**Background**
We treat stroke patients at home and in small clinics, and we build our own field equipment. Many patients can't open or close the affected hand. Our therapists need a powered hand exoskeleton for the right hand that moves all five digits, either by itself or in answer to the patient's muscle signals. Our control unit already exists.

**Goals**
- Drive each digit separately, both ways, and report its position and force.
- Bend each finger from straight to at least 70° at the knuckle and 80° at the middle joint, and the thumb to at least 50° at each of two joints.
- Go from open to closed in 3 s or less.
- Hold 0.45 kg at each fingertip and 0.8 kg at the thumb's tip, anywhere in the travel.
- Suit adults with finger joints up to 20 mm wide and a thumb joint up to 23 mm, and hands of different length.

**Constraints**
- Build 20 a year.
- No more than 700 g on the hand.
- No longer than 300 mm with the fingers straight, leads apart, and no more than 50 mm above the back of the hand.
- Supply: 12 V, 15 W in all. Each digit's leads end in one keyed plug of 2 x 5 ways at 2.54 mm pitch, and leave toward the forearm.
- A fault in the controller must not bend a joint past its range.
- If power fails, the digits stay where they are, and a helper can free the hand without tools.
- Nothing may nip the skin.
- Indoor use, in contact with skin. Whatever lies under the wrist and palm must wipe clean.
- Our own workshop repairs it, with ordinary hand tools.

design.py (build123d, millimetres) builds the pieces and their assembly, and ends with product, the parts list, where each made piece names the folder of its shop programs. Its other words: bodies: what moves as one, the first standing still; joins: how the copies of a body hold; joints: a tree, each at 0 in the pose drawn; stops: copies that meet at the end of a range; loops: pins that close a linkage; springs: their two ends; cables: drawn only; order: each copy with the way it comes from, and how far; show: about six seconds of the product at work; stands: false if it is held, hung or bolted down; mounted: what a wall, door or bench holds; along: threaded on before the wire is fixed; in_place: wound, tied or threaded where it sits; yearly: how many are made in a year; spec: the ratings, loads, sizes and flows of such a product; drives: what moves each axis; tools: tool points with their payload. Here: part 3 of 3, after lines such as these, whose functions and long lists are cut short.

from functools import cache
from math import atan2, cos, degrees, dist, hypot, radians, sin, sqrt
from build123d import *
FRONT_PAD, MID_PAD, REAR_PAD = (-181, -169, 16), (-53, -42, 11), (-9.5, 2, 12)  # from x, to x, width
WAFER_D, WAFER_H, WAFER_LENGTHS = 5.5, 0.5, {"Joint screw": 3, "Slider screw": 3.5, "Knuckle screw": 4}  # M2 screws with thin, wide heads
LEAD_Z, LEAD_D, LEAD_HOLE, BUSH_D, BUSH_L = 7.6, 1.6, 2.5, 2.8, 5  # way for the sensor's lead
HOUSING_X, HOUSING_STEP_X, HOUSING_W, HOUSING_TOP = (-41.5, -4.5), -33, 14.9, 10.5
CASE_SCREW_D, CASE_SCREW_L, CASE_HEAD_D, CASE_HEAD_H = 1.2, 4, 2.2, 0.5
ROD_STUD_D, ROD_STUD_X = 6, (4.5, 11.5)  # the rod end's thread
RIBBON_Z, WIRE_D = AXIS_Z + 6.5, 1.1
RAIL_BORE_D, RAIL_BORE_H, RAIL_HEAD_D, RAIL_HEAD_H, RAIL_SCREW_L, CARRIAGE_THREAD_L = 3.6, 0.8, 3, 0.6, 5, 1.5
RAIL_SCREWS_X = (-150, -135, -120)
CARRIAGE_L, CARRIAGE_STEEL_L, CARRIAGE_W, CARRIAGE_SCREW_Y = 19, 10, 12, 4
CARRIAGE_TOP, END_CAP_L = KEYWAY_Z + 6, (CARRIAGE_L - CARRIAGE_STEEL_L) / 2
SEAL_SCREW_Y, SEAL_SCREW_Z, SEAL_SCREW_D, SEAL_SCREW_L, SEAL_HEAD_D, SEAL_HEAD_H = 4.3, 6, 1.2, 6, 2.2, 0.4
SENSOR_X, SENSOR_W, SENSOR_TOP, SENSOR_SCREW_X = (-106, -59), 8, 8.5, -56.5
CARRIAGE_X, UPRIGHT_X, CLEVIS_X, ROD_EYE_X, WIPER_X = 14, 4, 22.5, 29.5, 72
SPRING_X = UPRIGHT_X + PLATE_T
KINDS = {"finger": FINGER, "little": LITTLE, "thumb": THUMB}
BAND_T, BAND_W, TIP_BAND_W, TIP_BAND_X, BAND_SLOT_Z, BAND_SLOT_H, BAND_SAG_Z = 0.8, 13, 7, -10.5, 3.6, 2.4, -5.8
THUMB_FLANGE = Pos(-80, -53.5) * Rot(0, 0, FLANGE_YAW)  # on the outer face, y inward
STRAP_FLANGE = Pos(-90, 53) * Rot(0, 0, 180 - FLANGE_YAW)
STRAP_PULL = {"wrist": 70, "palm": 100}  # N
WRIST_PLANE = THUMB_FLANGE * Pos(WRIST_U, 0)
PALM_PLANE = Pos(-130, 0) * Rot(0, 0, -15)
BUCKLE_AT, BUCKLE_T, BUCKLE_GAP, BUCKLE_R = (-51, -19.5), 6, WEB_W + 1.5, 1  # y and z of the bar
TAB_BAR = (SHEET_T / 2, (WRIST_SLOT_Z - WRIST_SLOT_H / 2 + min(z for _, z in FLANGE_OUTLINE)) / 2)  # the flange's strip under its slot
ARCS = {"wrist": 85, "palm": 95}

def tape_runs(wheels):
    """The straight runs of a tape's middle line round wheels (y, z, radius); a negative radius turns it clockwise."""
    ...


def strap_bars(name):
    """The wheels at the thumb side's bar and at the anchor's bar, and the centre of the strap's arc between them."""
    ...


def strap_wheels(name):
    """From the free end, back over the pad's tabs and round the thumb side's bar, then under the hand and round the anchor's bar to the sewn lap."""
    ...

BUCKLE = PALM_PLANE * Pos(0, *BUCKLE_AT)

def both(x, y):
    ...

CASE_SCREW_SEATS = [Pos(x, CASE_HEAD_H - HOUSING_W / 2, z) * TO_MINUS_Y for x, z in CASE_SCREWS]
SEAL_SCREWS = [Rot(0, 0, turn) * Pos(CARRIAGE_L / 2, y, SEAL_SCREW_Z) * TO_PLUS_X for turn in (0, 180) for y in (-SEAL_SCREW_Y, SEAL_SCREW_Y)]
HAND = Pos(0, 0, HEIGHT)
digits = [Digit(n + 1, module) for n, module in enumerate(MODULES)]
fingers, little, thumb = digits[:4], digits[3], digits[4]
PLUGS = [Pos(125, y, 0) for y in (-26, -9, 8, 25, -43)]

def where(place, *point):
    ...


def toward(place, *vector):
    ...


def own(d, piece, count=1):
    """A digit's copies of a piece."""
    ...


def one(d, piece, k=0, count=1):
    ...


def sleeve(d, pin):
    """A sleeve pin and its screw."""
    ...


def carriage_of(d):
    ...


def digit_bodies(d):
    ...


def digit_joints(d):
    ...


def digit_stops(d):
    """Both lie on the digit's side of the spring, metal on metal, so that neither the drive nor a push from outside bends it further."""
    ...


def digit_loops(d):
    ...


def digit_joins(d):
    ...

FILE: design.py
def digit_steps(d):
    up, down, front, rear, near, far = (d.way(*v) for v in ((0, 0, 1), (0, 0, -1), (-1, 0, 0), (1, 0, 0), (0, -1, 0), (0, 1, 0)))

    def put(copies, way, travel, **more):
        return {"put": copies, "from": way, "travel": travel, **more}

    def pinned(pin):
        shank, screw = sleeve(d, pin)
        return [put([shank], far, 9 if pin in "DF" else 5), put([screw], near, 8)]

    def sides(piece, travel, inside=False):
        return [put([copy], way, travel) for copy, way in zip(own(d, piece, 2), (far, near) if inside else (near, far))]

    plates, carriage = own(d, "Spring plate", 2), carriage_of(d)
    covered = [abs(x - d.x - CARRIAGE_X) < CARRIAGE_L / 2 + 2.5 for x in RAIL_SCREWS_X]
    rail_screws = [put([screw], up, 12, **({"aside": {c: d.way(x + (12.5 if x < -135 else -12.5) - d.x - CARRIAGE_X, 0, 0) for c in carriage}} if hidden else {}))
                   for screw, x, hidden in zip(own(d, "Rail screw", 3), RAIL_SCREWS_X, covered)]
    module = [
        {"put": own(d, "Base bar")},
        put([*own(d, "Guide rail"), *carriage], up, 10), *rail_screws,
        put([*own(d, "Position sensor"), *own(d, "Sensor wiper")], up, 10), put(own(d, "Sensor screw"), up, 10),
        put(own(d, "Slider stop"), up, 10), put(own(d, "Slider stop screw"), down, 8),
        put(own(d, "Tube cradle"), up, 15), put(own(d, "Cradle screw", 2), up, 20),
        put(own(d, "Rear fork"), up, 15), put(own(d, "Fork screw", 2), up, 25),
        put(own(d, "Lead bush", 2), rear, 6),
        put(own(d, "Rocker bracket"), up, 10), put(own(d, "Bracket screw", 2), up, 10),
        put([*[one(d, "Actuator " + part) for part in ("housing", "tube", "cap", "rod", "rod end")], *own(d, "Actuator case screw", 4)], up, 20),
        put(own(d, "Eye screw"), near, 16),
    ]
    coupling = [
        {"put": own(d, "Rod clevis")}, put(own(d, "Spring"), front, 5), put([plates[1]], near, 14),
        put(own(d, "Rear plate screw", 4), rear, 12), put(own(d, "Rear plate nut", 4), front, 20), put([plates[0]], near, 14),
    ]
    links = [{"put": own(d, "coupler")}, put(own(d, "tip link"), toward(d.link("E", "F", 0), 1, 0, 0), 10), put(own(d, "Link dowel"), far, 6)]
    swung = {} if d is thumb else {"turn": {"at": where(d.at("E")), "axis": far, "angle": 15}}
    chain = [
        {"put": own(d, "cuff")}, put(own(d, "Knuckle block"), rear, 10),
        *sides("Knuckle bush", 5), *sides("Knuckle screw", 8),
        {"group": f"{d.name} links", "steps": links}, put([f"@{d.name} links"], toward(d.cuff * Rot(0, -10 if d is thumb else -17, 0), 1, 0, 0), 45, **swung), *pinned("D"),
        put(own(d, "Tip cuff"), toward(d.tip, -1, 0, 0), 20), *sides("Joint pin", 5, inside=True), *sides("Joint screw", 5), *pinned("F"),
        {"put": own(d, "Cuff band"), "in_place": "threaded"}, {"put": own(d, "Tip band"), "in_place": "threaded"},
    ]
    rear_screw, (head_side, nut_side) = (["Thumb mount screw-1"], (far, near)) if d is thumb else (own(d, "Rear mount screw"), (near, far))
    return [
        {"group": f"{d.name} module", "steps": module}, put([f"@{d.name} module"], up, 35),
        put(own(d, "Front mount screw"), up, 12), put(rear_screw, down, 7),
        put(own(d, "Slider bracket"), up, 20),
        {"put": own(d, "Wiper strip"), "path": [d.way(0, 0, 1.4), d.way(0, -16, 0)]}, put(own(d, "Slider screw", 2), up, 20),
        {"group": f"{d.name} coupling", "steps": coupling}, put([f"@{d.name} coupling"], up, 20),
        put(own(d, "Clevis screw"), head_side, 14), put(own(d, "Clevis nut"), nut_side, 3.5),
        put(own(d, "Front plate nut", 4)[:2], near, 6), put(own(d, "Front plate nut", 4)[2:], far, 6), put(own(d, "Front plate screw", 4), front, 8),
        {"group": f"{d.name} chain", "steps": chain}, put([f"@{d.name} chain"], front, 20), put(own(d, "Block screw", 2), up, 12),
        put(own(d, "rocker"), up, 25), *pinned("O"), *pinned("C"),
        put(own(d, "Push link"), up, 15), *pinned("A"), *pinned("B"),
    ]


# Electrics. The control box stands apart and is left out; each digit's leads end in one keyed plug.
#   12 V, 2 A isolated rail, through the box's fuse and latching stop button: red and black of each ribbon,
#     to the driver board and motor inside each actuator (246 mA at stall, 1.23 A for five; 26 AWG, 3 A contacts).
#   Commands, one a digit: white (servo pulses), blue (0 to 5 V) or green (4 to 20 mA).
#   Rod position: the actuator's own potentiometer, on purple, to an analogue input.
#   3.3 V, 5 mA sensor rail, which the stop button leaves on: each position sensor's three-core lead (plus, wiper, ground).
#   There are no brakes and no fans: the lead screws hold the digits, and the bands open by hand.
#   Interlock: index and thumb can meet once the index is past 48 degrees and the thumb past 10, middle finger and thumb past 70 and 46.
#     The controller halts both at the first contact that their springs read, and opens the finger before the thumb, so that their tip cuffs never hook.
RIBBON = ["black", "#c0281e", "white", "#5a3a9a", "#1f4fb0", "#12705a"]


def digit_cables(d):
    plug, back = PLUGS[d.n - 1], d.way(1, 0, 0)
    wires = [{"d": WIRE_D, "finish": f"{colour} plastic", "through": [
        ["frame", where(d.base, HOUSING_X[1], y, RIBBON_Z), back], ["frame", where(d.base, 6, y, RIBBON_Z), back], ["frame", where(plug, 0, y, 4), [1, 0, 0]]]}
        for k, colour in enumerate(RIBBON) for y in [(k - 2.5) * WIRE_D]]
    lead = {"d": LEAD_D, "finish": "dark grey plastic", "through": [
        *[["frame", where(d.base, x, 0, LEAD_Z), back] for x in (SENSOR_X[1], MID_PAD[1], 6)], ["frame", where(plug, 0, 0, 1.8), [1, 0, 0]]]}
    return [*wires, lead]


def made(folder, material, finish, **more):
    return {"folder": folder, "material": material, "finish": finish, **more}


def part_of(unit, finish, material, grams, **more):
    return {"bought": unit, "finish": finish, "material": material, "grams": grams, **more}


def thread(d, start, end, male=False):
    return {"male": male, "d": d, "pitch": {1.2: 0.25, 2: 0.4, 6: 1}[d], "from": list(start), "to": list(end)}


ALU, HARD_ALU = "aluminium 6061-T6", "aluminium 7075-T6"
STEEL, PIN_STEEL = "stainless steel 304", "stainless steel 303"
WHITE, WHITE_HEAD, SOFT_YELLOW, BLACK, CLOTH = "#e9e8df plastic", "#e9e8df paint", "#dcc412 rubber", "black plastic", "black fabric"
ACTUATOR = "linear actuator Actuonix L12-50-100-12-I, 12 V 3 W, with lead screw, potentiometer and driver board"
GUIDE, SENSOR = "miniature linear ball guide size 5, rail 49", "linear potentiometer 5 kohm, Novotechnik"
# Every screw and nut goes in with removable threadlocker; the rod ends and rear eyes are plastic and are kept free of it
STANDARD = {
    "ISO7045 M2x3": ["Link pin screw", "Cuff pin screw"],
    "ISO7045 M2x4": ["Thumb plate screw", "Block screw", "Bracket screw", "Cradle screw", "Fork screw", "Sensor screw"],
    "ISO7045 M2x5": ["Front mount screw", "Rear mount screw"], "ISO7045 M2x6": ["Front plate screw", "Rear plate screw"], "ISO7045 M2x8": ["Thumb mount screw"],
    "ISO10642 M2x6": ["Slider stop screw"], "ISO4032 M2": ["Front plate nut", "Rear plate nut"],
    "ISO7380 M3x4": ["Shell screw"], "ISO7380 M3x8": ["Buckle screw"], "ISO7089 M3": ["Shell washer"], "STANDOFF M3x4": ["Shell standoff"],
    "ISO7045 M4x6": ["Stop screw"], "ISO7045 M4x10": ["Anchor screw"], "ISO7045 M4x12": ["Clevis screw"], "ISO7380 M4x14": ["Eye screw"],
    "ISO4032 M4": ["Anchor nut", "Clevis nut"], "ISO2338 2.5x4": ["Link dowel"], "ISO2338 3x22": ["Buckle bar"],
}
INWARD, OUTWARD, STRAP_SIDE = toward(THUMB_FLANGE, 0, 1, 0), toward(THUMB_FLANGE, 0, -1, 0), toward(STRAP_FLANGE, 0, -1, 0)


def all_of(piece, count):
    return [f"{piece}-{k + 1}" for k in range(count)]


def strap_steps(strap):
    """The two tapes are sewn to the flat strap, and are threaded with it."""
    return [*[{"put": [f"{strap} {piece}-1"], "in_place": "threaded"} for piece in ("strap", "hook tape", "loop tape")], {"put": [f"{strap} pad-1"], "along": f"{strap} strap-1"}]


def strap_loads(name, plane, bar, *holders):
    """What a strap pulls at the bar on its thumb side and at its anchor's."""
    runs = tape_runs(strap_wheels(name))
    return [{"on": holder, "newtons": STRAP_PULL[name], "at": where(HAND * plane, 0, *at), "way": toward(plane * Rot(way, 0, 0), 0, 1, 0)}
            for holder, at, way in zip(holders, (bar, strap_bars(name)[1][:2]), (runs[2][2], runs[3][2] + 180))]


def posed(*shares):
    """The five drives, each at its share of the way from open to closed, with their springs at rest."""
    drives = {f"{d.name} drive": round(d.x - rear + share * (rear - front), 2) for d, share in zip(digits, shares) for front, rear in [KINDS[d.kind]["travel"]]}
    return {**drives, **{f"{d.name} spring": 0 for d in digits}}


product = {
    "name": "Five-digit hand rehabilitation exoskeleton",
    "yearly": 20,
    "pieces": {
        "Back plate": made("back_plate", ALU, "aluminium"),
        "Thumb plate": made("thumb_plate", ALU, "aluminium"),
        "Hand shell": made("hand_shell", "resin", WHITE),
        "Shell stop": made("shell_stop", ALU, "aluminium"),
        "Palm buckle": made("palm_buckle", ALU, "black anodised aluminium"),
        "Ring tab": made("ring_tab", "fabric", CLOTH),
        "Wrist strap": made("wrist_strap", "fabric", CLOTH),
        "Palm strap": made("palm_strap", "fabric", CLOTH),
        **{f"{strap.title()} {side} tape": made(f"{strap}_{side}_tape", "fabric", CLOTH) for strap in ARCS for side in ("hook", "loop")},
        "Wrist pad": made("wrist_pad", "silicone", SOFT_YELLOW),
        "Palm pad": made("palm_pad", "silicone", SOFT_YELLOW),
        "Base bar": made("base_bar", HARD_ALU, "aluminium"),
        "Knuckle block": made("knuckle_block", ALU, "aluminium"),
        "Knuckle bush": made("knuckle_bush", PIN_STEEL, "stainless steel"),
        "Joint pin": made("joint_pin", PIN_STEEL, "stainless steel"),
        "Rocker bracket": made("rocker_bracket", ALU, "aluminium"),
        "Slider stop": made("slider_stop", ALU, "aluminium"),
        "Tube cradle": made("tube_cradle", ALU, "aluminium"),
        "Rear fork": made("rear_fork", ALU, "aluminium"),
        "Slider bracket": made("slider_bracket", ALU, "aluminium"),
        "Wiper strip": made("wiper_strip", STEEL, "stainless steel"),
        "Spring plate": made("spring_plate", ALU, "aluminium"),
        "Spring": made("spring", "spring steel", "blackened steel", flexible=True),
        "Rod clevis": made("rod_clevis", ALU, "aluminium"),
        "Push link": made("push_link", ALU, "aluminium"),
        **{f"{kind.title()} {link}": made(f"{kind}_{link.replace(' ', '_')}", ALU, "aluminium") for kind in ("finger", "thumb") for link in ("rocker", "coupler", "tip link")},
        "Little tip link": made("little_tip_link", ALU, "aluminium"),
        "Link pin": made("link_pin", PIN_STEEL, "stainless steel"),
        "Cuff pin": made("cuff_pin", PIN_STEEL, "stainless steel"),
        "Finger cuff": made("finger_cuff", "resin", WHITE),
        "Little cuff": made("little_cuff", "resin", WHITE),
        "Thumb cuff": made("thumb_cuff", "resin", WHITE),
        "Tip cuff": made("tip_cuff", "resin", WHITE),
        "Thumb tip cuff": made("thumb_tip_cuff", "resin", WHITE),
        "Cuff band": made("cuff_band", "fabric", CLOTH),
        "Thumb cuff band": made("thumb_cuff_band", "fabric", CLOTH),
        "Tip band": made("tip_band", "fabric", CLOTH),
        "Thumb tip band": made("thumb_tip_band", "fabric", CLOTH),
        "Actuator housing": part_of(ACTUATOR, BLACK, "PA6-GF30", 24.8, threads=[
            thread(CASE_SCREW_D, where(seat), where(seat, 0, 0, -CASE_SCREW_L - 0.5)) for seat in CASE_SCREW_SEATS]),
        "Actuator case screw": part_of(ACTUATOR, "stainless steel", STEEL, 0.05, threads=[thread(CASE_SCREW_D, (0, 0, 0), (0, 0, -CASE_SCREW_L), male=True)]),
        "Actuator tube": part_of(ACTUATOR, "aluminium", "aluminium 6063-T6", 6.5),
        "Actuator cap": part_of(ACTUATOR, BLACK, "PA6-GF30", 0.6),
        "Actuator rod": part_of(ACTUATOR, "aluminium", ALU, 7.2, threads=[thread(ROD_STUD_D, (ROD_STUD_X[0], 0, 0), (ROD_STUD_X[1] + 3, 0, 0))]),
        "Actuator rod end": part_of(ACTUATOR, BLACK, "PA6-GF30", 0.7, threads=[thread(ROD_STUD_D, (ROD_STUD_X[1], 0, 0), (ROD_STUD_X[0], 0, 0), male=True)]),
        "Guide rail": part_of(GUIDE, "stainless steel", "stainless steel 420", 5.9),

        "Guide carriage": part_of(GUIDE, "stainless steel", "stainless steel 420", 3.2, threads=[
            *[thread(2, (x, y, CARRIAGE_TOP), (x, y, CARRIAGE_TOP - CARRIAGE_THREAD_L)) for x, y in both(0, CARRIAGE_SCREW_Y)],
            *[thread(SEAL_SCREW_D, *[where(place, 0, 0, -z) for z in (END_CAP_L, SEAL_SCREW_L + 0.5)]) for place in SEAL_SCREWS]]),
        "Guide end cap": part_of(GUIDE, BLACK, "acetal (POM)", 0.3),
        "Guide seal screw": part_of(GUIDE, "stainless steel", STEEL, 0.05, threads=[thread(SEAL_SCREW_D, (0, 0, 0), (0, 0, -SEAL_SCREW_L), male=True)]),
        **{name: part_of(f"wafer-head screw M2x{length}, head {WAFER_D} x {WAFER_H}", "stainless steel" if name == "Slider screw" else WHITE_HEAD, STEEL,
                         round(0.09 + 0.02 * length, 2), threads=[thread(2, (0, 0, 0), (0, 0, -length), male=True)]) for name, length in WAFER_LENGTHS.items()},
        "Rail screw": part_of("low-head screw M2x5, JCIS 10-70", "stainless steel", STEEL, 0.12, threads=[thread(2, (0, 0, 0), (0, 0, -RAIL_SCREW_L), male=True)]),
        "Position sensor": part_of(SENSOR, "aluminium", "aluminium 6063-T6", 5),
        "Sensor wiper": part_of(SENSOR, BLACK, "acetal (POM)", 0.4),
        "Lead bush": part_of("silicone cable bush 1.6 x 2.8 x 5", "black rubber", "silicone", 0.02),
        "Strap anchor": part_of("screw-on webbing anchor 15 mm", BLACK, "acetal (POM)", 1.7),
        "Strap ring": part_of("rectangular webbing loop 15 mm", BLACK, "acetal (POM)", 0.7),
        "Plug": part_of("keyed socket housing 2 x 5 ways, 2.54 mm, 3 A", BLACK, "PBT-GF30", 1.2),
        **{name: {"bought": size, "finish": "stainless steel"} for size, names in STANDARD.items() for name in names},
    },
    "bodies": {"frame": ["Back plate-1"], **{name: copies for d in digits for name, copies in digit_bodies(d).items()}},
    "joins": [
        *[[standoff, "Back plate-1", "press"] for standoff in all_of("Shell standoff", 4)],
        ["Buckle bar-1", "Palm buckle-1", "press"],
        ["Wrist strap-1", "Strap anchor-1", "sew"], ["Palm strap-1", "Strap anchor-2", "sew"], ["Ring tab-1", "Strap ring-1", "sew"],  # each is sewn to itself round its bar
        *[[f"{strap} {side} tape-1", f"{strap} strap-1", "sew"] for strap in ("Wrist", "Palm") for side in ("hook", "loop")],
        ["Wrist strap-1", "Strap ring-1", "tie"], ["Palm strap-1", "Buckle bar-1", "tie"],  # closed by hook and loop
        *[join for d in digits for join in digit_joins(d)],
    ],
    "joints": [joint for d in digits for joint in digit_joints(d)],
    "stops": [stop for d in digits for stop in digit_stops(d)],
    "loops": [loop for d in digits for loop in digit_loops(d)],
    "springs": [{"copy": one(d, "Spring"), "from": [f"{d.name} slider", where(d.slider, SPRING_X, 0, 0)], "to": [f"{d.name} rod", where(d.slider, CLEVIS_X, 0, 0)]} for d in digits],
    "drives": [{"joint": f"{d.name} drive", "by": [one(d, "Actuator tube"), one(d, "Actuator rod")], "rated": 31, "peak": 42, "speed": 13} for d in digits],
    "tools": [{"on": one(d, "Tip cuff"), "at": where(d.tip, TIP_BAND_X, 0, 0), "payload_kg": 0.8 if d.kind == "thumb" else 0.45} for d in digits],
    "cables": [cable for d in digits for cable in digit_cables(d)],
    "order": [
        {"put": ["Back plate-1"]}, {"put": all_of("Shell standoff", 4), "from": [0, 0, 1], "travel": 8},
        {"put": all_of("Shell stop", 2), "from": INWARD, "travel": 10}, {"put": all_of("Stop screw", 2), "from": OUTWARD, "travel": 10},
        {"put": all_of("Strap anchor", 2), "from": STRAP_SIDE, "travel": 10}, {"put": all_of("Anchor screw", 2), "from": STRAP_SIDE, "travel": 10},
        {"put": all_of("Anchor nut", 2), "from": toward(STRAP_FLANGE, 0, 1, 0), "travel": 6},
        {"group": "buckle", "steps": [{"put": ["Palm buckle-1"]}, {"put": ["Buckle bar-1"], "from": toward(BUCKLE, -1, 0, 0), "travel": 24}]},
        {"put": ["@buckle"], "from": INWARD, "travel": 10}, {"put": all_of("Buckle screw", 2), "from": INWARD, "travel": 8},
        *[step for d in fingers[::-1] for step in digit_steps(d)],
        {"put": ["Thumb plate-1"], "from": OUTWARD, "travel": 10}, {"put": all_of("Thumb plate screw", 3), "from": OUTWARD, "travel": 10},
        *digit_steps(thumb),
        {"put": ["Hand shell-1"], "from": [0, 0, -1], "travel": 50},
        {"put": all_of("Shell washer", 4), "from": [0, 0, -1], "travel": 10}, {"put": all_of("Shell screw", 4), "from": [0, 0, -1], "travel": 10},
        {"put": ["Ring tab-1"], "in_place": "threaded"}, {"put": ["Strap ring-1"], "along": "Ring tab-1"},
        *[step for strap in ("Wrist", "Palm") for step in strap_steps(strap)],
        {"put": all_of("Plug", 5), "from": [1, 0, 0], "travel": 10},
    ],
    "show": [
        {"move": posed(1, 1, 1, 1, 0), "seconds": 1},
        {"move": posed(0, 0, 0, 0, 0), "seconds": 2.5},
        {"move": posed(0.66, 0.8, 0.85, 0.9, 1), "seconds": 2.5},
    ],
    "stands": False,
    "mounted": ["Hand shell-1"],  # it is worn: the shell lies on the hand, and the straps hold it there
    "spec": {"grams": 680, "volts": 12, "watts": 15,
             "loads": [*strap_loads("palm", PALM_PLANE, BUCKLE_AT, "Buckle bar-1", "Strap anchor-2"), *strap_loads("wrist", WRIST_PLANE, TAB_BAR, "Back plate-1", "Strap anchor-1")]},
}
